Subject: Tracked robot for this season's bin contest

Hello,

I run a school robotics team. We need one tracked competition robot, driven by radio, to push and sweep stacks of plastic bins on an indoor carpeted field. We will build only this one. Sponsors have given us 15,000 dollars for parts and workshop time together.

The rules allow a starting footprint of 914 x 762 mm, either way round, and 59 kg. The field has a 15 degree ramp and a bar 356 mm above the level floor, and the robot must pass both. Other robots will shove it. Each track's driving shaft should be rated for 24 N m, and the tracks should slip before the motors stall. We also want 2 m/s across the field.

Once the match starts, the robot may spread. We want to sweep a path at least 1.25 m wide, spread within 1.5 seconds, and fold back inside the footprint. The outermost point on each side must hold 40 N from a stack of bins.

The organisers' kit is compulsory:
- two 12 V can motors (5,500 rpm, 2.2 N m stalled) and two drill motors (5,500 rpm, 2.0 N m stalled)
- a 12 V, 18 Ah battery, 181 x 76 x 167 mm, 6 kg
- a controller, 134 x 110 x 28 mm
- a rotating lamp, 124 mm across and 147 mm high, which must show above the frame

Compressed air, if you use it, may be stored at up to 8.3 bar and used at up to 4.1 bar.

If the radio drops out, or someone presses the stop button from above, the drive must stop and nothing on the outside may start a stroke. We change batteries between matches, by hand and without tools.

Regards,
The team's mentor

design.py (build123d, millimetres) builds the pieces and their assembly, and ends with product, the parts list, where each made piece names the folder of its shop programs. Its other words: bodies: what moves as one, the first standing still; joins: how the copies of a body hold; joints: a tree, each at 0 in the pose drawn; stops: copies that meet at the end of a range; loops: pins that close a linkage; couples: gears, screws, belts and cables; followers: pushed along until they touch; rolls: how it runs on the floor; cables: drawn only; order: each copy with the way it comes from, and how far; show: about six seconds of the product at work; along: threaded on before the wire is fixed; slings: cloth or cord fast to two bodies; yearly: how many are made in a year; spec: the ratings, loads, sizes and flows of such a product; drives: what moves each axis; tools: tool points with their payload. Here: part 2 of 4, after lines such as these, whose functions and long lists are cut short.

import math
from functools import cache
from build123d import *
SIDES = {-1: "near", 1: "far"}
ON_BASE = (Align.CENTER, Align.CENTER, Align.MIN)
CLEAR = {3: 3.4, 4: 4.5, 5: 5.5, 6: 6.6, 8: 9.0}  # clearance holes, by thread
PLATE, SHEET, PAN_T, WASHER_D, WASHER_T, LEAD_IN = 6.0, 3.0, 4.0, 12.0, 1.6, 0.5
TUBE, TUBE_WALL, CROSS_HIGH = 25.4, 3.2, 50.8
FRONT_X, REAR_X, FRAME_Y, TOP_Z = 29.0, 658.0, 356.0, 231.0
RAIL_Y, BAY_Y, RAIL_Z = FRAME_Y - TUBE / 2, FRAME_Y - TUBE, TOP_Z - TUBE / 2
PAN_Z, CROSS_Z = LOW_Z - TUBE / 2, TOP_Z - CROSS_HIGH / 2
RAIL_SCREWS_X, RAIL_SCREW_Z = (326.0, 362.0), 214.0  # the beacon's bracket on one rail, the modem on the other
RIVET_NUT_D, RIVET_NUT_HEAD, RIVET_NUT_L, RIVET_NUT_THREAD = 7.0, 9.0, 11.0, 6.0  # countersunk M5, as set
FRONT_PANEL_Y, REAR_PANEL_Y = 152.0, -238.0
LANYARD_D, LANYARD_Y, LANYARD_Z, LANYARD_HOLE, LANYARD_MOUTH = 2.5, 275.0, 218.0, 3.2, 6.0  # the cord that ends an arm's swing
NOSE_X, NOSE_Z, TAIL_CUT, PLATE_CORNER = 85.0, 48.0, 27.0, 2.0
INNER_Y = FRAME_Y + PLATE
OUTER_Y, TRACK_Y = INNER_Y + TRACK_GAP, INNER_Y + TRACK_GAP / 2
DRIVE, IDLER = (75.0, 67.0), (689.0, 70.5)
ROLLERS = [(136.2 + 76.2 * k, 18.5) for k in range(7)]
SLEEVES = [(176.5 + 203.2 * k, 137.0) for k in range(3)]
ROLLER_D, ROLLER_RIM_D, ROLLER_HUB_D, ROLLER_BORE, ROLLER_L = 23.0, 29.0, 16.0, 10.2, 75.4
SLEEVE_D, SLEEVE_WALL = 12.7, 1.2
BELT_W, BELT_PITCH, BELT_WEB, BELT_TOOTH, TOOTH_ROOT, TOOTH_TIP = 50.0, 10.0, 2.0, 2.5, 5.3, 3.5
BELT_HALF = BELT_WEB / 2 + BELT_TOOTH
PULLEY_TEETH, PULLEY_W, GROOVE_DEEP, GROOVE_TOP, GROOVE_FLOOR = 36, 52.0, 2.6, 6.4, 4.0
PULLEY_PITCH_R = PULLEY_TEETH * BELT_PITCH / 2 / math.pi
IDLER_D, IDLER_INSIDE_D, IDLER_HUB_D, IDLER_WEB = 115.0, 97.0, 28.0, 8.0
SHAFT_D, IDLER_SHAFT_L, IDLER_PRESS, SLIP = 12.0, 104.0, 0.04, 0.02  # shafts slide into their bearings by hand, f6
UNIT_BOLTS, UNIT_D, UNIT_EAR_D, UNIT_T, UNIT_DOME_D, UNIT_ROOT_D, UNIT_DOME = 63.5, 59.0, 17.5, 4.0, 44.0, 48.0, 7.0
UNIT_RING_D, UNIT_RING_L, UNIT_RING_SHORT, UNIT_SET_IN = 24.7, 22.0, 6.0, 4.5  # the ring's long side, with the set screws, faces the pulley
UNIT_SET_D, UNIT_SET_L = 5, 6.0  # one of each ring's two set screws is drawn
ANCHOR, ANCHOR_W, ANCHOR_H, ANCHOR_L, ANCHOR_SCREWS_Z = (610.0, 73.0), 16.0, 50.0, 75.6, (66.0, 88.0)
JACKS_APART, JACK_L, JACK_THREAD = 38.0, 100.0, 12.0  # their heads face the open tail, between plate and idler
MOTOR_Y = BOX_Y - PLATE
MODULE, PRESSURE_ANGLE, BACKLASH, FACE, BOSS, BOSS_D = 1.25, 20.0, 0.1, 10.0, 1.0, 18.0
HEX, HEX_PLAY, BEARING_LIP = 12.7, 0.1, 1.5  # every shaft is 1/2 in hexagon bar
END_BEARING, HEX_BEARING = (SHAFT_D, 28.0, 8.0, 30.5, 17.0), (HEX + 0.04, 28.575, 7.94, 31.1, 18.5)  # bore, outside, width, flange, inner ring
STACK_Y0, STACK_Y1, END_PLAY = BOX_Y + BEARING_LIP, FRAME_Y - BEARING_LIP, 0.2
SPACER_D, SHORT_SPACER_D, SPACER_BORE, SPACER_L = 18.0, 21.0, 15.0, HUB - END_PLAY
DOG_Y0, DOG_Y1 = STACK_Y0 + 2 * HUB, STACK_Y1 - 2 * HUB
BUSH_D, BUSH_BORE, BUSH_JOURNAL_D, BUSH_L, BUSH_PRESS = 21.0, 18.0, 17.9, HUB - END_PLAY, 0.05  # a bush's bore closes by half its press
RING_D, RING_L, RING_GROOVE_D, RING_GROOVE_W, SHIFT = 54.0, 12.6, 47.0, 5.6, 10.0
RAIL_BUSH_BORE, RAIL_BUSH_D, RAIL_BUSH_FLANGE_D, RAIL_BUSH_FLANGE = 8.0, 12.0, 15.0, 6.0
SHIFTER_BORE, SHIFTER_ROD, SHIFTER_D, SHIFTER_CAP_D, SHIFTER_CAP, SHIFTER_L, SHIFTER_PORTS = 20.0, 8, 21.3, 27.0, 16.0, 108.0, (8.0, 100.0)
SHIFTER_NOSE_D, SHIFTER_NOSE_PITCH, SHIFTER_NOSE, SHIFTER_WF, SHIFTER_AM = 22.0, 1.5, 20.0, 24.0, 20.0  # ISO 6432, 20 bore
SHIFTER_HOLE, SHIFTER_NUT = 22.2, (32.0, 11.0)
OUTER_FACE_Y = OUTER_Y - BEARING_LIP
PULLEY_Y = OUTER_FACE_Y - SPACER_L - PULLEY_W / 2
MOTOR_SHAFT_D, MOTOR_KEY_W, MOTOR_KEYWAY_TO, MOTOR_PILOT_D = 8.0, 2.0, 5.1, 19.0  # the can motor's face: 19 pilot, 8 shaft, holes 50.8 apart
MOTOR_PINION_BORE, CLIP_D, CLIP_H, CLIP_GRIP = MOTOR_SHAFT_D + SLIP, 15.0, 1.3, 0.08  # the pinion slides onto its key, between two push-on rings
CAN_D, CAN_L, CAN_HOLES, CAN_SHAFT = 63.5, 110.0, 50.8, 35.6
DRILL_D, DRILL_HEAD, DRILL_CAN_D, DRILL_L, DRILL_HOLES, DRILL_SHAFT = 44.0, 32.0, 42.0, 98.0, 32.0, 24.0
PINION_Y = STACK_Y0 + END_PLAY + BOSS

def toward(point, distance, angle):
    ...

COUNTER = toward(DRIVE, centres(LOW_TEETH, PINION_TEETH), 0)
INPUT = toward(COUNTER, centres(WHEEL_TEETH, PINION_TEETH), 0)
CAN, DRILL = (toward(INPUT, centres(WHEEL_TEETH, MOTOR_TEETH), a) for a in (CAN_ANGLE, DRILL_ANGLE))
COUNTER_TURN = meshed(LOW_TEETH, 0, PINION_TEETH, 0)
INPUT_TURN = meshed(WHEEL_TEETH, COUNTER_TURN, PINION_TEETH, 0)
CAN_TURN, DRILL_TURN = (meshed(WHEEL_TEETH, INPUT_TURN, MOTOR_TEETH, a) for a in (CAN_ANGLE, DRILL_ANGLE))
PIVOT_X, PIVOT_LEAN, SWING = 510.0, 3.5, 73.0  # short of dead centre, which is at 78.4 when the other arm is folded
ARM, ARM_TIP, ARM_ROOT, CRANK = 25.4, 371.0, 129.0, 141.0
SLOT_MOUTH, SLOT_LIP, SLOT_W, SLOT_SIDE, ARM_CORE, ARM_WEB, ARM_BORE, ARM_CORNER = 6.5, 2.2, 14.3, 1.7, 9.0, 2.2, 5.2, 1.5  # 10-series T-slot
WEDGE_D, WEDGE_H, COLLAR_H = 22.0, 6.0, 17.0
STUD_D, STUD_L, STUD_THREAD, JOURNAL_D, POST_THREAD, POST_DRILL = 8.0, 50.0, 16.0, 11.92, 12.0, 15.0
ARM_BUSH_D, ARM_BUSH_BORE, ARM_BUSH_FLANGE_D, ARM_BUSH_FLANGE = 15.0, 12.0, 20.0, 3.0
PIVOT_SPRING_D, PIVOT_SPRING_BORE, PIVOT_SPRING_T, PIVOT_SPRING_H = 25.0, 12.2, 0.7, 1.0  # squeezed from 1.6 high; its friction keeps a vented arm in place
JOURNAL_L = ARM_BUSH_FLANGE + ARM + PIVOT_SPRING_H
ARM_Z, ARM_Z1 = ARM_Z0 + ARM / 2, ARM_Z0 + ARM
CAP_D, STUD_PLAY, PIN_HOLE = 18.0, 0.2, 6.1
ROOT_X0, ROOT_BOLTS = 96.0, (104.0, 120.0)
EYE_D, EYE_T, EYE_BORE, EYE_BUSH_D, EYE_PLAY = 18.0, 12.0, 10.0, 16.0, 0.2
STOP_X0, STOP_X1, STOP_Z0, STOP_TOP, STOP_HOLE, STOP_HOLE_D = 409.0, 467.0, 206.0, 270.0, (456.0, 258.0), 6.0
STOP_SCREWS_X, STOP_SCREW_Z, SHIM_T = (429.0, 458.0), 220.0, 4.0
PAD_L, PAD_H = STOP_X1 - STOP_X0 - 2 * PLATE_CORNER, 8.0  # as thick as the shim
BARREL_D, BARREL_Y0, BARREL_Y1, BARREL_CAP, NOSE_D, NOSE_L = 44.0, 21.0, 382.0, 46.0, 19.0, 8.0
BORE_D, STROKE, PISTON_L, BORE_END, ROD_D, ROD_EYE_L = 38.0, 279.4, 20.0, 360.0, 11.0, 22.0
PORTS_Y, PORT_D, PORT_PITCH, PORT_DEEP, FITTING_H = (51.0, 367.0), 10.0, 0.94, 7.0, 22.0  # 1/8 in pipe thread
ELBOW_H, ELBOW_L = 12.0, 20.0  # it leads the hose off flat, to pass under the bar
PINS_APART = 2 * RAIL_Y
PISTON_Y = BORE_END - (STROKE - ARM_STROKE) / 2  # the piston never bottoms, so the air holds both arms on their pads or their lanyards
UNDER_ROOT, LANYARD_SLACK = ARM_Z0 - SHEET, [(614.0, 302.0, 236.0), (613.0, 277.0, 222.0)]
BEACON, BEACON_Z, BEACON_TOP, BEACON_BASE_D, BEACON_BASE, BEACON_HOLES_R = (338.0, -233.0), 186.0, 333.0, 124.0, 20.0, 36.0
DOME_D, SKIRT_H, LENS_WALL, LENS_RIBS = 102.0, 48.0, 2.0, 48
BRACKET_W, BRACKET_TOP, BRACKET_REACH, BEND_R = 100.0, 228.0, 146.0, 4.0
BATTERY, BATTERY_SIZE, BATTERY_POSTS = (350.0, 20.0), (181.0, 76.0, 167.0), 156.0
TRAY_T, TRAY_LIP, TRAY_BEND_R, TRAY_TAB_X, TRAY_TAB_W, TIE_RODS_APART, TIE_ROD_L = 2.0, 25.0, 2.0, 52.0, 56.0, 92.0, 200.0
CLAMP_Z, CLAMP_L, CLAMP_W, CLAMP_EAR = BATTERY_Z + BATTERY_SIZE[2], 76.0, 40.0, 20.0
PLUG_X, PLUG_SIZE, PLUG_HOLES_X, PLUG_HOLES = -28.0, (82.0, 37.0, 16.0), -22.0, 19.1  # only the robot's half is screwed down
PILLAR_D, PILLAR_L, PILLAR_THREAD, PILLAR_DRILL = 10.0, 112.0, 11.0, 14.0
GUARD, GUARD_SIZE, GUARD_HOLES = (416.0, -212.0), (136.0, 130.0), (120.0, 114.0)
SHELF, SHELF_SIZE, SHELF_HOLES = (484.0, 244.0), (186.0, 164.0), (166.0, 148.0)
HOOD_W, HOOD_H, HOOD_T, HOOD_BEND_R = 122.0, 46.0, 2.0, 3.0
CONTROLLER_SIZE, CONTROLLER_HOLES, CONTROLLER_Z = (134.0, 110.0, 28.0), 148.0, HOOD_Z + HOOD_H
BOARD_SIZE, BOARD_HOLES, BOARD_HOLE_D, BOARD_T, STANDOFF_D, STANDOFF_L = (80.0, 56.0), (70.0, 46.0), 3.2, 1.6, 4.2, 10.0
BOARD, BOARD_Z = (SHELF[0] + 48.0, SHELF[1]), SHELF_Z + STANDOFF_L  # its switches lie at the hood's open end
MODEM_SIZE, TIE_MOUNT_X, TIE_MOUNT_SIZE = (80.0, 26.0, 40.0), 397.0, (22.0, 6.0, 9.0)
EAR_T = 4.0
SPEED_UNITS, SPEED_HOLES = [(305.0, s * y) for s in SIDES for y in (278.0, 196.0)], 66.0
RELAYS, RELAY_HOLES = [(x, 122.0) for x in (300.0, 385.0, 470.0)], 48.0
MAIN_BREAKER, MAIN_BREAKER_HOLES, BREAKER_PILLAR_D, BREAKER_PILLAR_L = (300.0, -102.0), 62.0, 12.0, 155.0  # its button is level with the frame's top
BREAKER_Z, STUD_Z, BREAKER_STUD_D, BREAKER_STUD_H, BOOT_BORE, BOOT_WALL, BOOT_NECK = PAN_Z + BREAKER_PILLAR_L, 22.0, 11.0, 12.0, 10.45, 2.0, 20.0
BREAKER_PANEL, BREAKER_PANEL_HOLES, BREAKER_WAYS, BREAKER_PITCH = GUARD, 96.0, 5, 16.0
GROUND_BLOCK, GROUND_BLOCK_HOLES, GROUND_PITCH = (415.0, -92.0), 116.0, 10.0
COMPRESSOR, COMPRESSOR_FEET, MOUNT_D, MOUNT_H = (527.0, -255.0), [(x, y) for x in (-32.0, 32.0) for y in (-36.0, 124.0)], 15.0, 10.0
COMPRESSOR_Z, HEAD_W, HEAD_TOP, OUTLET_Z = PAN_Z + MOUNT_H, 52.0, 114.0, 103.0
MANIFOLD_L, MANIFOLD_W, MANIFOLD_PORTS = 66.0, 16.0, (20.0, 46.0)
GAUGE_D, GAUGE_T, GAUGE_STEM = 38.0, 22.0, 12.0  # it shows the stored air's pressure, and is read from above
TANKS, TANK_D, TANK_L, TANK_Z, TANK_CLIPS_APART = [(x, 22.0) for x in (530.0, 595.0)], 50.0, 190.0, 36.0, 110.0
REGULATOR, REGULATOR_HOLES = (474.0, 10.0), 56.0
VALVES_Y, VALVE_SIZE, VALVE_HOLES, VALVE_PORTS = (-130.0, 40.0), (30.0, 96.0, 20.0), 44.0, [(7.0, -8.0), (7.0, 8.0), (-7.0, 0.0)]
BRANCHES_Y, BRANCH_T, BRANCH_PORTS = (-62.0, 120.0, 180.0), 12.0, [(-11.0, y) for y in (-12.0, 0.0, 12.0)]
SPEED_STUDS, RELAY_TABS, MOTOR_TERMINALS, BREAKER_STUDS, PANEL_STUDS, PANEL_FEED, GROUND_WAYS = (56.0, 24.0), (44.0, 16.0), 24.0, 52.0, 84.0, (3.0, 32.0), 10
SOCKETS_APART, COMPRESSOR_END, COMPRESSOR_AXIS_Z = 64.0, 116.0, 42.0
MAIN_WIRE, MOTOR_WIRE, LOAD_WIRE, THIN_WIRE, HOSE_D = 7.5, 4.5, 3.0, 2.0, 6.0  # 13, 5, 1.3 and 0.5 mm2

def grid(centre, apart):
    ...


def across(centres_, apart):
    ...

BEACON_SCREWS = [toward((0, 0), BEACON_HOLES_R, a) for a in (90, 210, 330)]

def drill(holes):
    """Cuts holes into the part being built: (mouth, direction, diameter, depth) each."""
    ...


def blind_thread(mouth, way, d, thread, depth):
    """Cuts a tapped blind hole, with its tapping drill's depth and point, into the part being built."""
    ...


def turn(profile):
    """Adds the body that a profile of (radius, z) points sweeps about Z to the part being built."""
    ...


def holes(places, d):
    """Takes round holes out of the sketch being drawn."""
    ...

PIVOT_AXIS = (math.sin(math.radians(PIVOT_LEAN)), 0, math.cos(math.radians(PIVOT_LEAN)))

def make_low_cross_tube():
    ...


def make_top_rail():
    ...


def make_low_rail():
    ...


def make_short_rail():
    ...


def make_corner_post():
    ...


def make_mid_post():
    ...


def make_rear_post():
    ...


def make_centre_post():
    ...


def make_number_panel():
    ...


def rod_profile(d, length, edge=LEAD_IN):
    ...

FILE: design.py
RAIL_BUSH = (RAIL_BUSH_BORE, RAIL_BUSH_FLANGE_D, RAIL_BUSH_FLANGE, RAIL_BUSH_D + BUSH_PRESS, RAIL_BUSH_FLANGE + PLATE)


def make_rail_bush():
    with BuildPart() as part:
        turn(top_hat_profile(*RAIL_BUSH))
    return part.part


# ---------------------------------------------------------------- arms

def arm_outline():
    """The corners of the T-slot profile, anticlockwise."""
    face, web = ARM / 2, ARM_WEB / math.sqrt(2)
    lip = face - SLOT_LIP
    nose = [(face - ARM_CORNER * (1 - math.cos(a)), face - ARM_CORNER * (1 - math.sin(a))) for a in (math.pi / 6, 0)]
    half = [(ARM_CORE / 2, ARM_CORE / 2 - web), (lip - SLOT_SIDE, SLOT_W / 2), (lip, SLOT_W / 2), (lip, SLOT_MOUTH / 2), (face, SLOT_MOUTH / 2), *reversed(nose)]
    side = [(u, -v) for u, v in reversed(half)] + half
    return [p for k in range(4) for u, v in side for p in [((u, v), (-v, u), (-u, -v), (v, -u))[k]]]


def make_arm():
    """Its pivot is the Z axis."""
    with BuildPart() as part:
        with BuildSketch(Plane.YZ.offset(-ARM_TIP)):
            Polygon(*arm_outline(), align=None)
            holes([(0, 0)], ARM_BORE)
        extrude(amount=ARM_TIP + ARM_ROOT)
        Hole(ARM_BUSH_D / 2)
        with Locations(*((x, 0) for x in ROOT_BOLTS)):
            Hole(CLEAR[5] / 2)
    return part.part


def make_pivot_wedge():
    """Its flat face is z = 0; the sloping one lies on the rail."""
    with BuildPart() as part:
        with BuildSketch():
            Circle(WEDGE_D / 2)
            holes([(0, 0)], STUD_D + STUD_PLAY)
        extrude(amount=2 * WEDGE_H)
        split(bisect_by=Plane((0, 0, WEDGE_H), z_dir=PIVOT_AXIS), keep=Keep.BOTTOM)
    return part.part


POST_TOP = COLLAR_H + JOURNAL_L
POST_STUD = [(STUD_D / 2 - 1, -STUD_L), (STUD_D / 2, 1 - STUD_L), (STUD_D / 2, 0), (WEDGE_D / 2 - LEAD_IN, 0), (WEDGE_D / 2, LEAD_IN)]
POST_JOURNAL = [(WEDGE_D / 2, COLLAR_H - LEAD_IN), (WEDGE_D / 2 - LEAD_IN, COLLAR_H), (JOURNAL_D / 2, COLLAR_H), (JOURNAL_D / 2, POST_TOP - LEAD_IN), (JOURNAL_D / 2 - LEAD_IN, POST_TOP)]


def make_pivot_post():
    with BuildPart() as part:
        turn([(0, -STUD_L), *POST_STUD, *POST_JOURNAL, (0, POST_TOP)])
        blind_thread((0, 0, POST_TOP), (0, 0, -1), 6, POST_THREAD, POST_DRILL)
    return part.part


def top_hat_profile(bore, flange_d, flange, d, length):
    """A flanged bush that stands on its flange."""
    return [(bore / 2 + LEAD_IN, 0), (flange_d / 2 - 0.3, 0), (flange_d / 2, 0.3), (flange_d / 2, flange), (d / 2, flange), (d / 2, length - 0.3), (d / 2 - 0.3, length), (bore / 2, length), (bore / 2, LEAD_IN)]


ARM_BUSH = (ARM_BUSH_BORE, ARM_BUSH_FLANGE_D, ARM_BUSH_FLANGE, ARM_BUSH_D + BUSH_PRESS, ARM_BUSH_FLANGE + ARM)
EYE_BUSH = (PIN_HOLE, EYE_BUSH_D, (ARM - EYE_T - EYE_PLAY) / 2, EYE_BORE - 0.06, ARM / 2)


def make_arm_bush():
    with BuildPart() as part:
        turn(top_hat_profile(*ARM_BUSH))
    return part.part


def make_eye_bush():
    with BuildPart() as part:
        turn(top_hat_profile(*EYE_BUSH))
    return part.part


def make_root_plate():
    with BuildPart() as part:
        with BuildSketch() as sketch:
            with Locations((ROOT_X0, 0)):
                Rectangle(CRANK - ROOT_X0, ARM, align=(Align.MIN, Align.CENTER))
            fillet(sketch.vertices().group_by(Axis.X)[0], PLATE_CORNER)
            with Locations((CRANK, 0)):
                Circle(ARM / 2)
            holes([(x, 0) for x in ROOT_BOLTS], CLEAR[5])
            holes([(CRANK, 0)], PIN_HOLE)
        extrude(amount=SHEET)
    return part.part


STOP_SCREWS = [(x, STOP_SCREW_Z) for x in STOP_SCREWS_X]


def stop_sketch(top, screw_d):
    with BuildSketch() as sketch:
        with Locations(((STOP_X0 + STOP_X1) / 2, (STOP_Z0 + top) / 2)):
            RectangleRounded(STOP_X1 - STOP_X0, top - STOP_Z0, PLATE_CORNER)
        holes(STOP_SCREWS, screw_d)
    return sketch.sketch


def make_stop_plate():
    """The folded arm lies against the pad along its top edge."""
    with BuildPart() as part:
        with BuildSketch():
            add(stop_sketch(STOP_TOP, 6))
            holes([STOP_HOLE], STOP_HOLE_D)
        extrude(amount=PLATE)
    return part.part


def make_stop_shim():
    with BuildPart() as part:
        extrude(stop_sketch(TOP_Z, CLEAR[6]), amount=SHIM_T)
    return part.part


# ---------------------------------------------------------------- equipment mounts

def strip_section(corners, inside, outside, thickness, radius):
    """The section of a bent sheet: its corners, and which of them are the inside and the outside of a bend."""
    with BuildSketch() as sketch:
        Polygon(*corners, align=None)
        for picked, r in ((inside, radius), (outside, radius + thickness)):
            fillet([v for v in sketch.vertices() if any(math.dist((v.X, v.Y), corners[k]) < 0.01 for k in picked)], r)
    return sketch.sketch


BRACKET_H = BRACKET_TOP - BEACON_Z + SHEET
BRACKET_HOLES = [(x, y + BEACON[1] + BAY_Y) for x, y in BEACON_SCREWS]
BRACKET_RAIL_HOLES = [(x - BEACON[0], RAIL_SCREW_Z - BEACON_Z + SHEET) for x in RAIL_SCREWS_X]
BRACKET_WIRE_HOLE, BRACKET_WIRE_D = (0.0, BEACON[1] + BAY_Y), 24.0


def make_beacon_bracket():
    """Its back lies on y = 0 and its underside on z = 0."""
    section = strip_section([(0, 0), (BRACKET_REACH, 0), (BRACKET_REACH, SHEET), (SHEET, SHEET), (SHEET, BRACKET_H), (0, BRACKET_H)], [3], [0], SHEET, BEND_R)
    with BuildPart() as part:
        with BuildSketch(Plane.YZ):
            add(section)
        extrude(amount=BRACKET_W / 2, both=True)
        with Locations(*BRACKET_HOLES):
            Hole(CLEAR[4] / 2)
        with Locations(BRACKET_WIRE_HOLE):
            Hole(BRACKET_WIRE_D / 2)
        drill([((x, 0, z), (0, 1, 0), CLEAR[4], SHEET) for x, z in BRACKET_RAIL_HOLES])
    return part.part


TRAY_FLOOR = (BATTERY_SIZE[0], BATTERY_SIZE[1] - 5)
TRAY_LIPS = [  # the way each lip lies from the middle, where its bend starts, its middle along the edge, its width
    *((a, BATTERY_SIZE[0] / 2, 0, TRAY_FLOOR[1]) for a in (0, 180)), *((a, BATTERY_SIZE[1] / 2 - 0.5, s * TRAY_TAB_X, TRAY_TAB_W) for a in (90, 270) for s in SIDES)]


def tray_floor_sketch():
    with BuildSketch() as sketch:
        Rectangle(*TRAY_FLOOR)
        SlotCenterToCenter(TIE_RODS_APART, CLAMP_EAR, rotation=90)
        holes(across([(0, 0)], TIE_RODS_APART), CLEAR[6])
    return sketch.sketch


def make_battery_tray():
    with BuildPart() as part:
        extrude(tray_floor_sketch(), amount=TRAY_T)
        for angle, start, middle, width in TRAY_LIPS:
            a, b = start + TRAY_BEND_R, start + TRAY_BEND_R + TRAY_T
            lip = strip_section([(start - 4, 0), (b, 0), (b, TRAY_LIP), (a, TRAY_LIP), (a, TRAY_T), (start - 4, TRAY_T)], [4], [1], TRAY_T, TRAY_BEND_R)
            with BuildSketch(Plane.XZ.rotated((0, 0, angle)).offset(middle)):
                add(lip)
            extrude(amount=width / 2, both=True)
    return part.part


PLUG_SCREWS = across([(PLUG_HOLES_X, 0)], PLUG_HOLES)


def make_battery_clamp():
    with BuildPart() as part:
        with BuildSketch() as sketch:
            with Locations((CLAMP_EAR / 2 + 8 - CLAMP_L / 2, 0)):
                Rectangle(CLAMP_L, CLAMP_W)
            Rectangle(CLAMP_EAR, TIE_RODS_APART + CLAMP_EAR)
            fillet(sketch.vertices(), 3)
            holes(across([(0, 0)], TIE_RODS_APART), CLEAR[6])
            holes([(PLUG_X + x, y) for x, y in PLUG_SCREWS], 3)
        extrude(amount=PLATE)
    return part.part


def tapped_pillar(d, length):
    with BuildPart() as part:
        turn(rod_profile(d, length, 0.3))
        blind_thread((0, 0, 0), (0, 0, 1), 4, PILLAR_THREAD, PILLAR_DRILL)
        blind_thread((0, 0, length), (0, 0, -1), 4, PILLAR_THREAD, PILLAR_DRILL)
    return part.part


def make_pillar():
    return tapped_pillar(PILLAR_D, PILLAR_L)


def make_breaker_pillar():
    return tapped_pillar(BREAKER_PILLAR_D, BREAKER_PILLAR_L)


def make_breaker_guard():
    with BuildPart() as part:
        with BuildSketch():
            RectangleRounded(*GUARD_SIZE, 4)
            holes(grid((0, 0), GUARD_HOLES), CLEAR[4])
        extrude(amount=SHEET)
    return part.part


STANDOFFS = grid((BOARD[0] - SHELF[0], 0), BOARD_HOLES)


def make_control_shelf():
    with BuildPart() as part:
        with BuildSketch():
            RectangleRounded(*SHELF_SIZE, 4)
            holes(grid((0, 0), SHELF_HOLES), CLEAR[4])
            holes(STANDOFFS, STANDOFF_D)
        extrude(amount=SHEET)
    return part.part


CONTROLLER_SCREWS = [(s * CONTROLLER_HOLES / 2, 0) for s in SIDES]


def make_board_hood():
    a, b, c, top = HOOD_W / 2 - HOOD_T, HOOD_W / 2, SHELF_SIZE[1] / 2, HOOD_H
    half = [(a, top - HOOD_T), (a, 0), (c, 0), (c, HOOD_T), (b, HOOD_T), (b, top)]
    section = strip_section(half + [(-y, z) for y, z in reversed(half)], [0, 4, 7, 11], [1, 5, 6, 10], HOOD_T, HOOD_BEND_R)
    with BuildPart() as part:
        with BuildSketch(Plane.YZ):
            add(section)
        extrude(amount=SHELF_SIZE[0] / 2, both=True)
        with Locations(*grid((0, 0), SHELF_HOLES), *CONTROLLER_SCREWS):
            Hole(CLEAR[4] / 2, 2 * top)
    return part.part


def make_selector_board():
    with BuildPart() as part:
        with BuildSketch():
            Rectangle(*BOARD_SIZE)
            holes(grid((0, 0), BOARD_HOLES), BOARD_HOLE_D)
        extrude(amount=BOARD_T)
    return part.part


# ---------------------------------------------------------------- standard parts

SOCKET_HEAD = {3: (5.5, 2.5), 4: (7.0, 3.0), 5: (8.5, 4.0), 6: (10.0, 5.0)}  # ISO 4762: head, key
BUTTON_HEAD = {3: (5.7, 1.65, 2.0), 4: (7.6, 2.2, 2.5), 5: (9.5, 2.75, 3.0), 6: (10.5, 3.3, 4.0)}  # ISO 7380: head, height, key
NUT = {4: (7.0, 3.2, 5.0), 5: (8.0, 4.7, 6.2), 6: (10.0, 5.2, 7.0), 8: (13.0, 6.8, 9.2), 10: (16.0, 8.4, 10.0)}  # flats, height, height with nylon insert


def shank(d, length):
    return [(0, -length), (0.4 * d, -length), (d / 2, 0.1 * d - length), (d / 2, 0)]


def hexagon(flats, z0, z1, mode=Mode.ADD):
    with BuildSketch(Plane.XY.offset(z0)) as sketch:
        RegularPolygon(flats / 2, 6, major_radius=False)
    extrude(sketch.sketch, amount=z1 - z0, mode=mode)


def block(x0, x1, y0, y1, z0, z1, r=0.0, mode=Mode.ADD):
    with BuildSketch(Plane.XY.offset(z0)) as sketch:
        with Locations(((x0 + x1) / 2, (y0 + y1) / 2)):
            RectangleRounded(abs(x1 - x0), abs(y1 - y0), r) if r else Rectangle(abs(x1 - x0), abs(y1 - y0))
    extrude(sketch.sketch, amount=z1 - z0, mode=mode)


def boss(foot, way, d, length):
    with Locations(Plane(foot, z_dir=way)):
        Cylinder(d / 2, length, align=ON_BASE)


UP, DOWN = (0, 0, 1), (0, 0, -1)


@cache
def make_cap_screw(d, length):
    head, key = SOCKET_HEAD[d]
    with BuildPart() as part:
        turn([*shank(d, length), (head / 2, 0), (head / 2, 0.9 * d), (0.45 * head, d), (0, d)])
        hexagon(key, 0.45 * d, d, Mode.SUBTRACT)
    return part.part


@cache
def make_button_screw(d, length):
    head, high, key = BUTTON_HEAD[d]
    with BuildPart() as part:
        turn([*shank(d, length), (head / 2, 0), (head / 2, 0.15 * high), (0.45 * head, 0.4 * high), (0.35 * head, 0.75 * high), (0.24 * head, high), (0, high)])
        hexagon(key, 0.4 * high, high, Mode.SUBTRACT)
    return part.part


def make_set_screw(d, length):
    with BuildPart() as part:
        turn([*shank(d, length), (0, 0)])
        hexagon(d / 2, -0.4 * d, 0, Mode.SUBTRACT)
    return part.part


def make_nut(d, high=None):
    with BuildPart() as part:
        hexagon(NUT[d][0], 0, high or NUT[d][1])
        Hole(d / 2)
    return part.part


@cache
def make_lock_nut(d):
    flats, high, top = NUT[d]
    with BuildPart() as part:
        hexagon(flats, 0, high)
        turn([(0, high), (0.47 * flats, high), (0.4 * flats, top), (0, top)])
        Hole(d / 2)
    return part.part


def make_nose_nut():
    with BuildPart() as part:
        hexagon(SHIFTER_NUT[0], 0, SHIFTER_NUT[1])
        Hole(SHIFTER_NOSE_D / 2)
    return part.part


def make_rivet_nut():
    """As set: its head is flush with z = 0, and its bulge lies behind the tube's wall."""
    r, head, start = RIVET_NUT_D / 2, RIVET_NUT_HEAD / 2, RIVET_NUT_L - RIVET_NUT_THREAD
    with BuildPart() as part:
        turn([(2.75, 0), (head, 0), (r, head - r), (r, TUBE_WALL), (head, TUBE_WALL), (head, TUBE_WALL + 1.5), (r, TUBE_WALL + 1.5), (r, RIVET_NUT_L), (2.5, RIVET_NUT_L), (2.5, start), (2.75, start)])
    return part.part


def make_wing_nut():
    with BuildPart() as part:
        Cone(6, 4.8, 7.8, align=ON_BASE)
        with BuildSketch(Plane.XZ):
            for s in SIDES:
                Polygon(*[(s * x, z) for x, z in ((4, 2.8), (6, 2.8), (12, 7.5), (15, 13.8), (10.2, 15.6), (4, 7.5))][::s], align=None)
        extrude(amount=1.2, both=True)
        Hole(3)
    return part.part


def make_washer(bore, d, thickness):
    with BuildPart() as part:
        Cylinder(d / 2, thickness, align=ON_BASE)
        Hole(bore / 2)
    return part.part


def make_push_ring():
    """A push-on retaining ring: its teeth lean away from the face that it holds, z = 0."""
    r, rim = (MOTOR_SHAFT_D - CLIP_GRIP) / 2, CLIP_D / 2
    with BuildPart() as part:
        turn([(r, CLIP_H - 0.3), (rim - 1.5, 0), (rim, 0), (rim, 0.3), (rim - 1.5, 0.3), (r, CLIP_H)])
    return part.part


def make_pivot_spring():
    """A disc spring, as squeezed: its outer edge lies on the arm, z = 0, and its inner edge under the post's washer."""
    r, rim, t, high = PIVOT_SPRING_BORE / 2, PIVOT_SPRING_D / 2, PIVOT_SPRING_T, PIVOT_SPRING_H
    with BuildPart() as part:
        turn([(r, high - t), (rim - 0.8, 0), (rim, 0), (rim, t), (r + 0.8, high), (r, high)])
    return part.part


def make_pin(d, length):
    with BuildPart() as part:
        turn(rod_profile(d, length, 0.1 * d))
    return part.part


def make_tie_rod():
    with BuildPart() as part:
        turn([*shank(6, TIE_ROD_L), (0, 0)])
    return part.part


def make_key(width, length):
    with BuildPart() as part:
        with BuildSketch(Plane.YZ):
            SlotOverall(length, width, rotation=90)
        extrude(amount=width)
    return part.part


def race(d, z0, z1, play=0.0):
    r, mid = d / 2 + play, (z0 + z1) / 2
    return [(r, z0), (r, mid - 1.5 - play), (r + 1, mid - 1.5 - play), (r + 1, mid + 1.5 + play), (r, mid + 1.5 + play), (r, z1)]


RUN = 0.04


def make_bearing_outer(sizes):
    """Its flange's face is z = 0."""
    bore, d, width, flange, inner = sizes
    shield = d / 2 - 1.5
    with BuildPart() as part:
        turn([(shield, 0.4), (shield, 0), (flange / 2, 0), (flange / 2, BEARING_LIP), (d / 2, BEARING_LIP), (d / 2, width), (shield, width), (shield, width - 0.4), *reversed(race(inner, 0.4, width - 0.4, RUN))])
    return part.part


def make_bearing_inner(sizes):
    bore, d, width, flange, inner = sizes
    with BuildPart() as part:
        turn([(bore / 2, 0), *race(inner, 0, width), (bore / 2, width)])
    return part.part


def make_hex_bearing_inner():
    flats, d, width, flange, inner = HEX_BEARING
    with BuildPart() as part:
        turn([(0, 0), *race(inner, 0, width), (0, width)])
        hexagon(flats, 0, width, Mode.SUBTRACT)
    return part.part


UNIT_BACK, UNIT_FRONT, UNIT_FACE = UNIT_T / 2 - UNIT_DOME, UNIT_T / 2 + UNIT_DOME, UNIT_T / 2 + UNIT_RING_SHORT
UNIT_SEAL_R, UNIT_SEAL_Z, UNIT_SET_Z = UNIT_DOME_D / 2 - 4.5, UNIT_FACE - 2, UNIT_FACE - UNIT_RING_L + UNIT_SET_IN


def make_flange_unit():
    """Two pressed steel flanges round a bearing's outer ring; z = 0 lies on the plate."""
    r, root = UNIT_DOME_D / 2, UNIT_ROOT_D / 2
    with BuildPart() as part:
        with BuildSketch():
            Circle(UNIT_D / 2)
            lean = math.degrees(math.asin((UNIT_D - UNIT_EAR_D) / UNIT_BOLTS))
            for s in SIDES:
                ear = (0, s * UNIT_BOLTS / 2)
                Polygon(toward((0, 0), UNIT_D / 2, 90 - s * 90 + lean), toward(ear, UNIT_EAR_D / 2, 90 - s * 90 + lean), toward(ear, UNIT_EAR_D / 2, 90 + s * 90 - lean),
                        toward((0, 0), UNIT_D / 2, 90 + s * 90 - lean), align=None)
                with Locations(ear):
                    Circle(UNIT_EAR_D / 2)
            holes([(0, s * UNIT_BOLTS / 2) for s in SIDES], CLEAR[6])
            holes([(0, 0)], UNIT_DOME_D - 2)
        extrude(amount=UNIT_T)
        turn([(r - 2, UNIT_BACK), (r, r - root), (root, 0), (root, UNIT_T), (r, UNIT_T + root - r), (r - 2, UNIT_FRONT), (UNIT_SEAL_R, UNIT_FRONT), (UNIT_SEAL_R, UNIT_SEAL_Z),
              *reversed(race(UNIT_RING_D, UNIT_BACK, UNIT_SEAL_Z, RUN))])
    return part.part


def make_flange_unit_ring():
    r, seal, back = UNIT_RING_D / 2, UNIT_SEAL_R - 0.2, UNIT_FACE - UNIT_RING_L
    with BuildPart() as part:
        turn([(SHAFT_D / 2, back), (r, back), *race(UNIT_RING_D, UNIT_BACK, UNIT_SEAL_Z), (r, UNIT_SEAL_Z + 0.2), (seal, UNIT_SEAL_Z + 0.2), (seal, UNIT_SEAL_Z + 1),
              (r, UNIT_SEAL_Z + 1), (r, UNIT_FACE), (SHAFT_D / 2, UNIT_FACE)])
        drill([((0, 0, UNIT_SET_Z), (1, 0, 0), UNIT_SET_D, UNIT_RING_D)])
    return part.part


def belt_path():
    """The belt's pitch line in (x, z), anticlockwise: its length, and a function from a distance along it to a point and a heading."""
    wheels = [(DRIVE, PULLEY_PITCH_R), (ROLLERS[0], ROLLER_D / 2 + BELT_HALF), (ROLLERS[-1], ROLLER_D / 2 + BELT_HALF), (IDLER, IDLER_D / 2 + BELT_HALF), (SLEEVES[-1], -SLEEVE_D / 2 - BELT_HALF)]
    runs = []  # the heading and length of the straight that leaves each wheel
    for (a, ra), (b, rb) in zip(wheels, wheels[1:] + wheels[:1]):
        apart = math.dist(a, b)
        runs.append((math.degrees(math.atan2(b[1] - a[1], b[0] - a[0]) - math.asin((rb - ra) / apart)), math.sqrt(apart ** 2 - (rb - ra) ** 2)))
    wraps = [((runs[k][0] - runs[k - 1][0]) * math.copysign(1, r) + 1) % 360 - 1 for k, (_, r) in enumerate(wheels)]
    length = sum(math.radians(w) * abs(r) + run for w, (_, r), (_, run) in zip(wraps, wheels, runs))
    start = math.radians((270 - runs[-1][0]) % 360) * PULLEY_PITCH_R  # distances count from the drive pulley's nose

    def point(s):
        s = (s + start) % length
        for k, (centre, r) in enumerate(wheels):
            arc = math.radians(wraps[k]) * abs(r)
            heading = runs[k - 1][0] + math.degrees(min(s, arc) / r)
            if s <= arc + runs[k][1]:
                return toward(toward(centre, r, heading - 90), max(s - arc, 0), heading), heading
            s -= arc + runs[k][1]
    return length, point


BELT_L = belt_path()[0]
BELT_TEETH = round(BELT_L / BELT_PITCH)


def make_belt():
    length, point = belt_path()
    tooth = ((-TOOTH_ROOT / 2, BELT_WEB / 2), (-TOOTH_TIP / 2, BELT_HALF - 0.03), (TOOTH_TIP / 2, BELT_HALF - 0.03), (TOOTH_ROOT / 2, BELT_WEB / 2))
    face = lambda side: [toward(p, side * off, heading + 90) for k in range(BELT_TEETH) for ds, off in tooth for p, heading in [point(k * length / BELT_TEETH + ds)]]
    with BuildPart() as part:
        extrude(Face(Wire.make_polygon(face(-1)), [Wire.make_polygon(face(1))]), amount=BELT_W, dir=UP)
    return part.part


# ---------------------------------------------------------------- bought units: outsides only, and a plain rotor or piston where they move

def rotor_profile(cores, play=0.0):
    """The back of a motor's shaft, up to its front bearing; cores are (diameter, from, to) along it."""
    r, end = MOTOR_SHAFT_D / 2 + play, cores[0][1] - 8 - play
    return [(0, end), (r, end), *(p for d, z0, z1 in cores for gap in [10 * play] for p in ((r, z0 - gap), (d / 2 + gap, z0 - gap), (d / 2 + gap, z1 + gap), (r, z1 + gap))), *race(MOTOR_SHAFT_D, -10, -2, play)]


CAN_CORES, DRILL_CORES = [(18, -94, -80), (40, -76, -18)], [(28, -20, -14)]  # commutator and armature; the planet carrier


def motor_case(outline, cores, screws_apart, screw_d):
    """A motor whose face is z = 0, with two tapped holes in the face and two terminals at the back."""
    back = outline[-1][1]
    with BuildPart() as part:
        turn([*rotor_profile(cores, RUN), (MOTOR_SHAFT_D / 2 + RUN, 5), (MOTOR_PILOT_D / 2 - LEAD_IN, 5), (MOTOR_PILOT_D / 2, 5 - LEAD_IN), (MOTOR_PILOT_D / 2, 0), *outline, (0, back)])
        drill([((0, s * screws_apart / 2, 0), DOWN, screw_d, 10) for s in SIDES])
        for s in SIDES:
            boss((0, s * MOTOR_TERMINALS / 2, back), DOWN, 6, 5)
    return part.part


def make_can_motor():
    r = CAN_D / 2
    return motor_case([(r - 1, 0), (r, -1), (r, -10), (r - 0.4, -10), (r - 0.4, 10 - CAN_L), (r, 10 - CAN_L), (r, 3 - CAN_L), (r - 3, -CAN_L)], CAN_CORES, CAN_HOLES, 5)


def make_drill_motor():
    r, can = DRILL_D / 2, DRILL_CAN_D / 2
    return motor_case([(r - 1, 0), (r, -1), (r, -DRILL_HEAD), (can, -DRILL_HEAD), (can, 2 - DRILL_L), (can - 2, -DRILL_L)], DRILL_CORES, DRILL_HOLES, 4)


MOTOR_KEY_Z, MOTOR_KEY_L = PINION_Y + FACE / 2 - MOTOR_Y, 8.0


def make_motor_shaft(cores, length):
    key = make_key(MOTOR_KEY_W, MOTOR_KEY_L)
    with BuildPart() as part:
        turn([*rotor_profile(cores), (MOTOR_SHAFT_D / 2, length - LEAD_IN), (MOTOR_SHAFT_D / 2 - LEAD_IN, length), (0, length)])
        with Locations((MOTOR_SHAFT_D / 2 - MOTOR_KEY_W / 2, 0, MOTOR_KEY_Z)):
            add(key, mode=Mode.SUBTRACT)
    return part.part


SHIFT_PISTON_Z, SHIFT_ROD_TIP, STUB_D, STUB = -40.0, SHIFTER_WF + SHIFTER_AM + SHIFT, 10.0, 12.0


def make_shift_barrel():
    r, cap, nose, bore, rod = SHIFTER_D / 2, SHIFTER_CAP_D / 2, SHIFTER_NOSE_D / 2, SHIFTER_BORE / 2, SHIFTER_ROD / 2 + RUN
    with BuildPart() as part:
        turn([(0, -SHIFTER_L), (cap - 1, -SHIFTER_L), (cap, 1 - SHIFTER_L), (cap, SHIFTER_CAP - SHIFTER_L), (r, SHIFTER_CAP - SHIFTER_L), (r, -SHIFTER_CAP), (cap, -SHIFTER_CAP), (cap, 0),
              (nose, 0), (nose, SHIFTER_NOSE), (rod, SHIFTER_NOSE), (rod, SHIFT_PISTON_Z), (bore, SHIFT_PISTON_Z), (bore, SHIFT_PISTON_Z - 10 - SHIFT), (0, SHIFT_PISTON_Z - 10 - SHIFT)])
        for z in SHIFTER_PORTS:
            boss((cap - 2, 0, -z), (1, 0, 0), STUB_D, STUB - 2)
    return part.part


def make_shift_rod():
    piston, rod = SHIFTER_BORE / 2 - RUN, SHIFTER_ROD / 2
    with BuildPart() as part:
        turn([(0, SHIFT_PISTON_Z - 10), (piston, SHIFT_PISTON_Z - 10), (piston, SHIFT_PISTON_Z), (rod, SHIFT_PISTON_Z), (rod, SHIFT_ROD_TIP), (0, SHIFT_ROD_TIP)])
    return part.part


def cylinder_eye(y, reach):
    """Adds an eye on the Y axis, with a neck that reaches toward the barrel."""
    with BuildSketch() as sketch:
        with Locations((0, y)):
            Circle(EYE_D / 2)
        with Locations((0, y + reach / 2)):
            Rectangle(EYE_D, abs(reach))
        holes([(0, y)], EYE_BORE)
    extrude(sketch.sketch, amount=EYE_T / 2, both=True)


def turn_about_y(profile):
    with BuildSketch() as half:
        Polygon(*profile, align=None)
    revolve(half.sketch, Axis.Y)


def make_arm_barrel():
    """Its rear eye is the origin."""
    r, tube_r, rod, back = BARREL_D / 2, BARREL_D / 2 - 1, ROD_D / 2 + RUN, BORE_END - PISTON_L - STROKE
    with BuildPart() as part:
        turn_about_y([(0, BARREL_Y0), (r - 4, BARREL_Y0), (r, BARREL_Y0 + 4), (r, BARREL_Y0 + BARREL_CAP), (tube_r, BARREL_Y0 + BARREL_CAP + 2), (tube_r, BARREL_Y1 - BARREL_CAP - 2), (r, BARREL_Y1 - BARREL_CAP),
                      (r, BARREL_Y1 - 4), (r - 4, BARREL_Y1), (NOSE_D / 2, BARREL_Y1), (NOSE_D / 2, BARREL_Y1 + NOSE_L), (rod, BARREL_Y1 + NOSE_L), (rod, BORE_END), (BORE_D / 2, BORE_END), (BORE_D / 2, back), (0, back)])
        cylinder_eye(0, BARREL_Y0 + 1)
        for y in PORTS_Y:
            drill([((0, y, r - 2), UP, 16, 3), ((0, y, r), DOWN, PORT_D, PORT_DEEP + 3)])
    return part.part


def make_arm_rod():
    neck = PINS_APART - ROD_EYE_L
    with BuildPart() as part:
        turn_about_y([(0, PISTON_Y - PISTON_L), (BORE_D / 2 - RUN, PISTON_Y - PISTON_L), (BORE_D / 2 - RUN, PISTON_Y), (ROD_D / 2, PISTON_Y), (ROD_D / 2, neck), (EYE_D / 2, neck), (EYE_D / 2, neck + 8), (0, neck + 8)])
        cylinder_eye(PINS_APART, 7 - ROD_EYE_L)
    return part.part


def nipple():
    return [(0, -PORT_DEEP), (PORT_D / 2, -PORT_DEEP), (PORT_D / 2, 0)]


def make_port_fitting():
    with BuildPart() as part:
        turn([*nipple(), (6, 0), (6, FITTING_H - 4), (4.5, FITTING_H - 4), (4.5, FITTING_H - 2), (6.5, FITTING_H - 2), (6.5, FITTING_H), (0, FITTING_H)])
        hexagon(13, 0, 11)
    return part.part


def make_elbow_fitting():
    """Its hose leaves toward -Y."""
    with BuildPart() as part:
        turn([*nipple(), (6, 0), (6, 18), (3.5, 18), (3.5, 24), (0, 24)])
        hexagon(13, 0, 6)
        boss((0, 0, ELBOW_H), (0, -1, 0), 11, ELBOW_L)
    return part.part


def make_stop_pad():
    with BuildPart() as part:
        Box(PAD_L, SHIM_T, PAD_H, align=(Align.CENTER, Align.CENTER, Align.MAX))
    return part.part


def make_lanyard(s):
    """A cord, lying slack: it is tied round the washers on the cylinder's pin, and knotted inside the rear tube."""
    eye, r, wall = pivot(s, CRANK, UNDER_ROOT - WASHER_T), (WASHER_D + LANYARD_D) / 2 + 0.02, REAR_X - TUBE + TUBE_WALL
    leave = lambda distance: (eye * Pos(*toward((0, 0), distance, 180 + s * 45))).position
    heading, hole = (leave(1) - leave(0)), Vector(wall - TUBE_WALL - 2, s * LANYARD_Y, LANYARD_Z)
    with BuildPart() as part:
        with BuildLine() as way:
            Line(leave(r), leave(28))
            Spline(leave(28), *((x, s * y, z) for x, y, z in LANYARD_SLACK), hole, tangents=(heading, (1, 0, 0)))
            Line(hole, (wall + 2, s * LANYARD_Y, LANYARD_Z))
        with BuildSketch(Plane(leave(r), z_dir=heading)):
            Circle(LANYARD_D / 2 - 0.05)
        sweep(path=way.wire())
        with Locations(eye):
            Torus(r, LANYARD_D / 2)
        with Locations(Plane(leave(23), z_dir=heading)):
            Sphere(3)
        with Locations(Plane((wall + 3.7, s * LANYARD_Y, LANYARD_Z), z_dir=(1, 0, 0))):
            Sphere(4)
    return part.part


def make_beacon_base():
    r = BEACON_BASE_D / 2
    with BuildPart() as part:
        turn([(0, 0), (r - 2, 0), (r, 2), (r, BEACON_BASE), (20, BEACON_BASE), (20, BEACON_BASE + 14), *race(16, BEACON_BASE + 14, BEACON_BASE + 30), (5, BEACON_BASE + 30), (5, BEACON_BASE + 58), (0, BEACON_BASE + 58)])
        drill([((x, y, 0), UP, 4, 10) for x, y in BEACON_SCREWS])
    return part.part


def make_beacon_bulb():
    with BuildPart() as part:
        Cylinder(5, 10, align=ON_BASE)
        with Locations((0, 0, 18)):
            Sphere(12)
    return part.part


def make_beacon_reflector():
    z = BEACON_BASE + 14.2
    with BuildPart() as part:
        with BuildSketch(Plane.XY.offset(z + 14)):
            Circle(36)
            Circle(35, mode=Mode.SUBTRACT)
            Rectangle(80, 80, align=(Align.MIN, Align.CENTER), mode=Mode.SUBTRACT)
        extrude(amount=66)
        turn([(14, z), (14, z + 13), (36, z + 13), (36, z + 15.6), *reversed(race(16, z, z + 15.6, RUN))])
    return part.part

def make_beacon_lens():
    r, foot, high = DOME_D / 2, BEACON_BASE_D / 2, BEACON_TOP - BEACON_Z - BEACON_BASE
    with BuildPart() as part:
        for inset, mode in ((0, Mode.ADD), (LENS_WALL, Mode.SUBTRACT)):
            with BuildSketch(Plane.XZ):
                with BuildLine():
                    Polyline((0, high - inset), (0, 0), (foot - inset, 0), (foot - inset, 8), (r + 1 - inset, SKIRT_H), (r - inset, high - r))
                    RadiusArc((0, high - inset), (r - inset, high - r), r - inset)
                make_face()
            revolve(axis=Axis.Z, mode=mode)
        with BuildSketch(Plane.XZ, mode=Mode.PRIVATE) as rib:  # the skirt's prisms
            Polygon((foot - 1, 8), (foot + 0.8, 9), (r + 2, SKIRT_H - 1), (r, SKIRT_H), align=None)
        one = extrude(Plane.XZ * rib.sketch_local, amount=1.2, both=True, mode=Mode.PRIVATE)
        with PolarLocations(0, LENS_RIBS):
            add(one)
    return part.part


def make_battery():
    l, w, h = BATTERY_SIZE
    with BuildPart() as part:
        block(-l / 2 + 0.5, l / 2 - 0.5, -w / 2 + 0.5, w / 2 - 0.5, 0, h - 16, 4)
        block(-l / 2, l / 2, -w / 2, w / 2, h - 16, h, 4)
        for s in SIDES:
            block(s * (l / 2 - 26), s * l / 2, -w / 2, 28 - w / 2, h - 14, h, mode=Mode.SUBTRACT)
            block(s * BATTERY_POSTS / 2 - 6, s * BATTERY_POSTS / 2 + 6, 11 - w / 2, 17 - w / 2, h - 14, h - 2)
    return part.part


def make_battery_plug():
    l, w, h = PLUG_SIZE
    with BuildPart() as part:
        block(-l / 2, l / 2, -w / 2 + 1.5, w / 2 - 1.5, 0, h, 2)
        for s in SIDES:
            block(s * 1, s * 16, -w / 2, w / 2, 0, h, 1)
        drill([((x, y, 0), UP, CLEAR[3], h) for x, y in PLUG_SCREWS])
    return part.part


def ears(apart, along="y"):
    """Adds the foot by which a unit is screwed down."""
    with BuildSketch() as sketch:
        SlotCenterToCenter(apart, 11, rotation=90 * (along == "y"))
        holes([(0, s * apart / 2) if along == "y" else (s * apart / 2, 0) for s in SIDES], CLEAR[4])
    extrude(sketch.sketch, amount=EAR_T)


def make_speed_controller():
    with BuildPart() as part:
        ears(SPEED_HOLES)
        block(-34, 34, -28, 28, 0, 14, 3)
        block(-21, 21, -21, 21, 14, 32, 2)
        block(-20, 20, -20, 20, 32, 44, 4)
        drill([((0, 0, 44), DOWN, 37, 8)])
        boss((0, 0, 36), UP, 20, 7)
        with Locations((0, 0, 40)), PolarLocations(14, 7):
            Box(10, 6, 1, rotation=(35, 0, 0))
        for x, y in grid((0, 0), SPEED_STUDS):
            boss((x, y, 14), UP, 8, 4)
    return part.part


def make_relay():
    with BuildPart() as part:
        ears(RELAY_HOLES)
        block(-28, 28, -18, 18, 0, 14, 2)
        block(-15, 15, -14, 8, 14, 26, 1)
        for x, y in grid((0, 0), RELAY_TABS):
            block(x - 3, x + 3, y - 1, y + 1, 14, 22)
    return part.part


def make_main_breaker():
    with BuildPart() as part:
        ears(MAIN_BREAKER_HOLES)
        block(-36, 36, -24, 24, 0, STUD_Z, 6)
        block(-14, 14, -20, 20, STUD_Z, 36, 3)
        boss((0, -8, 36), UP, 12, 6)  # the button that cuts all power
        for s in SIDES:
            boss((s * BREAKER_STUDS / 2, 0, STUD_Z), UP, BREAKER_STUD_D, BREAKER_STUD_H)
    return part.part


def make_terminal_boot():
    """It is stretched over a stud and its lug; the cable leaves toward +x."""
    neck = (0, 0, BREAKER_STUD_H / 2)
    with BuildPart() as part:
        Cylinder(BREAKER_STUD_D / 2 + BOOT_WALL, BREAKER_STUD_H + BOOT_WALL, align=ON_BASE)
        fillet(part.edges().sort_by(Axis.Z)[-1], BOOT_WALL)
        boss(neck, (1, 0, 0), MAIN_WIRE + 1.5 * BOOT_WALL, BOOT_NECK)
        drill([((0, 0, 0), UP, BOOT_BORE, BREAKER_STUD_H), (neck, (1, 0, 0), MAIN_WIRE, BOOT_NECK)])
    return part.part


def make_breaker_panel():
    with BuildPart() as part:
        ears(BREAKER_PANEL_HOLES)
        block(-48, 48, -42, 42, 0, 20, 4)
        for k in range(BREAKER_WAYS):
            y = (k - (BREAKER_WAYS - 1) / 2) * BREAKER_PITCH
            block(-34, -6, y - 4.5, y + 4.5, 20, 50, 1)
            block(12, 32, y - 3, y + 3, 20, 42, 1)
            for s in SIDES:
                boss((s * PANEL_STUDS / 2, y, 20), UP, 7, 4)
        boss((*PANEL_FEED, 20), UP, 11, 12)
    return part.part


def make_ground_block():
    with BuildPart() as part:
        ears(GROUND_BLOCK_HOLES, "x")
        block(-52, 52, -12, 12, 0, 14, 2)
        for k in range(GROUND_WAYS):
            boss(((k - (GROUND_WAYS - 1) / 2) * GROUND_PITCH, 0, 14), UP, 7, 6)
    return part.part


def make_robot_controller():
    l, w, h = CONTROLLER_SIZE
    with BuildPart() as part:
        ears(CONTROLLER_HOLES, "x")
        block(-l / 2, l / 2, -w / 2, w / 2, 0, h, 4)
        block(-l / 2 + 8, l / 2 - 8, -w / 2 + 8, w / 2 - 8, h - 1, h, 2, Mode.SUBTRACT)
        for _, y in across([(0, 0)], SOCKETS_APART):  # sockets for the modem and the digital inputs
            block(-l / 2 - 6, -l / 2, y - 16, y + 16, 8, 20)
        block(-45, 45, -w / 2 - 5, -w / 2, 10, 20)  # pulse and relay outputs
        block(l / 2, l / 2 + 6, -50, -14, 8, 20)  # supply terminals
    return part.part


def make_modem():
    """Its back is y = 0, and its screws lie on z = 0."""
    l, w, h = MODEM_SIZE
    with BuildPart() as part:
        block(-l / 2, l / 2, -w, 0, 7 - h, 7, 3)
        block(l / 2, l / 2 + 5, 6 - w, -6, 13 - h, 0)
        boss((-l / 2, -w / 2, 0), (-1, 0, 0), 8, 40)  # aerial
        drill([((s * (RAIL_SCREWS_X[1] - RAIL_SCREWS_X[0]) / 2, 0, 0), (0, -1, 0), 4, 12) for s in SIDES])
    return part.part


def make_compressor():
    with BuildPart() as part:
        block(-40, 40, -44, 132, 0, EAR_T, 6)
        drill([((x, y, 0), UP, CLEAR[4], EAR_T) for x, y in COMPRESSOR_FEET])
        block(-22, 22, -26, 26, EAR_T, 30)
        boss((0, -28, COMPRESSOR_AXIS_Z), (0, 1, 0), 72, 56)
        boss((0, 28, COMPRESSOR_AXIS_Z), (0, 1, 0), 64, COMPRESSOR_END - 28)
        boss((0, 0, COMPRESSOR_AXIS_Z), UP, 40, HEAD_TOP - COMPRESSOR_AXIS_Z)
        for s in SIDES:
            boss((s * MOTOR_TERMINALS / 2, COMPRESSOR_END, COMPRESSOR_AXIS_Z + 18), (0, 1, 0), 6, 5)
        for z in range(78, int(HEAD_TOP) - 2, 7):
            block(-HEAD_W / 2, HEAD_W / 2, -HEAD_W / 2, HEAD_W / 2, z, z + 3, 5)
        boss((0, 0, OUTLET_Z), (1, 0, 0), 18, HEAD_W / 2 + 2)
        drill([((HEAD_W / 2 + 2, 0, OUTLET_Z), (-1, 0, 0), PORT_D, PORT_DEEP + 2)])
    return part.part


def make_rubber_mount():
    with BuildPart() as part:
        Cylinder(MOUNT_D / 2, MOUNT_H, align=ON_BASE)
        boss((0, 0, 0), DOWN, 4, 6)
        drill([((0, 0, MOUNT_H), DOWN, 4, 6)])
    return part.part


def make_manifold():
    """It is screwed in along -Z; two ports face +X, and one lies on each side."""
    w = MANIFOLD_W / 2
    with BuildPart() as part:
        turn([*nipple(), (0, 0)])
        block(-w, w, -w, w, 0, MANIFOLD_L, 1)
        drill([*(((w, 0, z), (-1, 0, 0), PORT_D, PORT_DEEP + 2) for z in MANIFOLD_PORTS), ((0, w, sum(MANIFOLD_PORTS) / 2), (0, -1, 0), PORT_D, MANIFOLD_W)])
        boss((0, -w, MANIFOLD_L - 8), (0, -1, 0), STUB_D, STUB)
    return part.part


def make_relief_valve():
    with BuildPart() as part:
        turn([*nipple(), (5.5, 0), (5.5, 20), (2, 20), (2, 25), (0, 25)])
        hexagon(14, 0, 7)
    return part.part


def make_pressure_switch():
    with BuildPart() as part:
        turn([*nipple(), (7, 0), (7, 8), (13, 8), (13, 28), (10, 32), (0, 32)])
        hexagon(16, 0, 8)
    return part.part


def make_vent_valve():
    with BuildPart() as part:
        turn([*nipple(), (0, 0)])
        hexagon(14, 0, 28)
        boss((0, 0, 15), (1, 0, 0), 7, 12)
        block(11, 14, -11, 11, 12, 18)
    return part.part


def make_store_gauge():
    """Its dial faces +X."""
    middle = GAUGE_STEM + GAUGE_D / 2
    with BuildPart() as part:
        turn([*nipple(), (0, 0)])
        hexagon(11, 0, GAUGE_STEM + 2)
        boss((-GAUGE_T / 2, 0, middle), (1, 0, 0), GAUGE_D, GAUGE_T)
        drill([((GAUGE_T / 2, 0, middle), (-1, 0, 0), GAUGE_D - 4, 1)])
    return part.part


def make_air_tank():
    r, end = TANK_D / 2, TANK_L / 2
    half = [(r, end - 8), (r - 3, end - 2), (r - 9, end), (STUB_D / 2, end), (STUB_D / 2, end + STUB), (0, end + STUB)]
    with BuildPart() as part:
        turn_about_y([(x, -y) for x, y in reversed(half)] + half)
    return part.part


def make_tank_clip():
    with BuildPart() as part:
        with BuildSketch(Plane.XZ):
            Rectangle(26, TANK_Z, align=(Align.CENTER, Align.MIN))
            with Locations((0, TANK_Z)):
                Circle(TANK_D / 2 + 3)
                Circle(TANK_D / 2, mode=Mode.SUBTRACT)
            with Locations((0, TANK_Z + 14)):
                Rectangle(2 * TANK_D, TANK_D, align=(Align.CENTER, Align.MIN), mode=Mode.SUBTRACT)
        extrude(amount=8, both=True)
        drill([((0, 0, 0), UP, CLEAR[4], EAR_T), ((0, 0, EAR_T), UP, 10, TANK_Z)])
    return part.part


def make_regulator():
    with BuildPart() as part:
        ears(REGULATOR_HOLES)
        block(-18, 18, -18, 18, 0, 40, 3)
        turn([(0, 40), (16, 40), (14, 60), (12, 60), (12, 80), (0, 80)])
        boss((0, 18, 28), (0, 1, 0), STUB_D, 5)
        boss((0, -18, 28), (0, -1, 0), STUB_D, 5)
        boss((12, 0, 62), (1, 0, 0), 38, 14)  # gauge
    return part.part


def valve_body(coils):
    """Its back is z = 0; each of its coils lies between two x at its +y end."""
    h, l, t = VALVE_SIZE
    with BuildPart() as part:
        block(-h / 2, h / 2, -30, 30, 0, t, 1)
        for x0, x1 in coils:
            block(x0, x1, 30, l - 30, 1, t + 2, 2)
        drill([((0, s * VALVE_HOLES / 2, 0), UP, CLEAR[3], t) for s in SIDES])
        for x, y in VALVE_PORTS:
            boss((x, y, t), UP, STUB_D, STUB)
    return part.part


def make_solenoid_valve():
    return valve_body([(-12, 12)])


def make_arm_valve():
    return valve_body([(-14, -1), (1, 14)])


def make_tie_mount():
    """Its back is y = 0 and its top z = 0."""
    l, w, h = TIE_MOUNT_SIZE
    with BuildPart() as part:
        block(-l / 2, l / 2, -w, 0, -h, 0, 1)
        block(-3, 3, 1.5 - w, -2, -h, 0, mode=Mode.SUBTRACT)
    return part.part


def make_hose_branch():
    """Its back is z = 0, and its screw the Z axis."""
    with BuildPart() as part:
        block(-18, 6, -19, 19, 0, BRANCH_T, 3)
        drill([((0, 0, 0), UP, CLEAR[3], BRANCH_T)])
        for x, y in BRANCH_PORTS:
            boss((x, y, BRANCH_T), UP, STUB_D, STUB)
    return part.part


# ---------------------------------------------------------------- places

def facing(point, way, x_dir=None):
    return Location(Plane(point, x_dir=x_dir, z_dir=way))


def axial(s, place, y, turn=0.0, way=1):
    """On side s at (x, z), y from the middle; Z points outward, or inward if way is -1."""
    return facing((place[0], s * y, place[1]), (0, s * way, 0), (math.cos(math.radians(turn)), 0, math.sin(math.radians(turn))))


def upright(s, y, thickness=PLATE):
    """A plate on side s whose inboard face is y from the middle."""
    return facing((0, y + thickness if s > 0 else -y, 0), (0, -1, 0), (1, 0, 0))


def pivot(s, x=0.0, z=0.0):
    return Pos(PIVOT_X, s * RAIL_Y, TOP_Z) * Rot(0, PIVOT_LEAN, 0) * Pos(x, 0, z)


FLIP, HALF_TURN = Rot(180, 0, 0), Rot(0, 0, 180)
STACK = STACK_Y0 + END_PLAY
END_SEATS, LAY_SHAFTS = [(STACK_Y0, -1), (OUTER_FACE_Y, 1)], [(INPUT, INPUT_TURN), (COUNTER, COUNTER_TURN)]
UNIT_SEATS = [(FRAME_Y, -1), (OUTER_Y + PLATE, 1)]
TENSIONERS = [(INNER_Y, 1), (OUTER_Y, -1)]
MOTORS = [(CAN, CAN_TURN), (DRILL, DRILL_TURN)]
OUTPUT_SPACERS_Y = (STACK_Y0, STACK_Y1 - SPACER_L, PULLEY_Y - PULLEY_W / 2 - SPACER_L, PULLEY_Y + PULLEY_W / 2)
FREE_SEATS = [(DOG_Y0 - END_PLAY / 2, -1), (DOG_Y1 + END_PLAY / 2, 1)]
UNDER_RAIL = -TUBE / PIVOT_AXIS[2] - WEDGE_H
JACK_X = ANCHOR[0] + ANCHOR_W / 2 + JACK_L
BREAKER = Pos(*MAIN_BREAKER, BREAKER_Z)
CYLINDER = pivot(-1, CRANK, ARM_Z)
OUTLET = facing((COMPRESSOR[0] + HEAD_W / 2 + 2, COMPRESSOR[1], COMPRESSOR_Z + OUTLET_Z), (1, 0, 0), UP)
PANELS = [facing((FRONT_X, FRONT_PANEL_Y, CROSS_Z), (-1, 0, 0), (0, -1, 0)), facing((REAR_X, REAR_PANEL_Y, CROSS_Z), (1, 0, 0), (0, 1, 0))]
VALVES, BRANCHES = ([facing((FRONT_X + TUBE, y, CROSS_Z), (1, 0, 0), UP) for y in places] for places in (VALVES_Y, BRANCHES_Y))
PRESSURE_SWITCH, MODEM = OUTLET * facing((MANIFOLD_W / 2, 0, MANIFOLD_PORTS[1]), (1, 0, 0)), Pos(sum(RAIL_SCREWS_X) / 2, BAY_Y, RAIL_SCREW_Z)
PLUG = Pos(BATTERY[0] + PLUG_X, BATTERY[1], CLAMP_Z + PLATE)
PAN_UNDER, PIN_HEAD = PAN_Z - PAN_T, UNDER_ROOT - 3 * WASHER_T

if __name__ == "__main__":
    low_cross, top_rail, low_rail, short_rail = make_low_cross_tube(), make_top_rail(), make_low_rail(), make_short_rail()
    corner_post, mid_post, rear_post, centre_post, panel = make_corner_post(), make_mid_post(), make_rear_post(), make_centre_post(), make_number_panel()
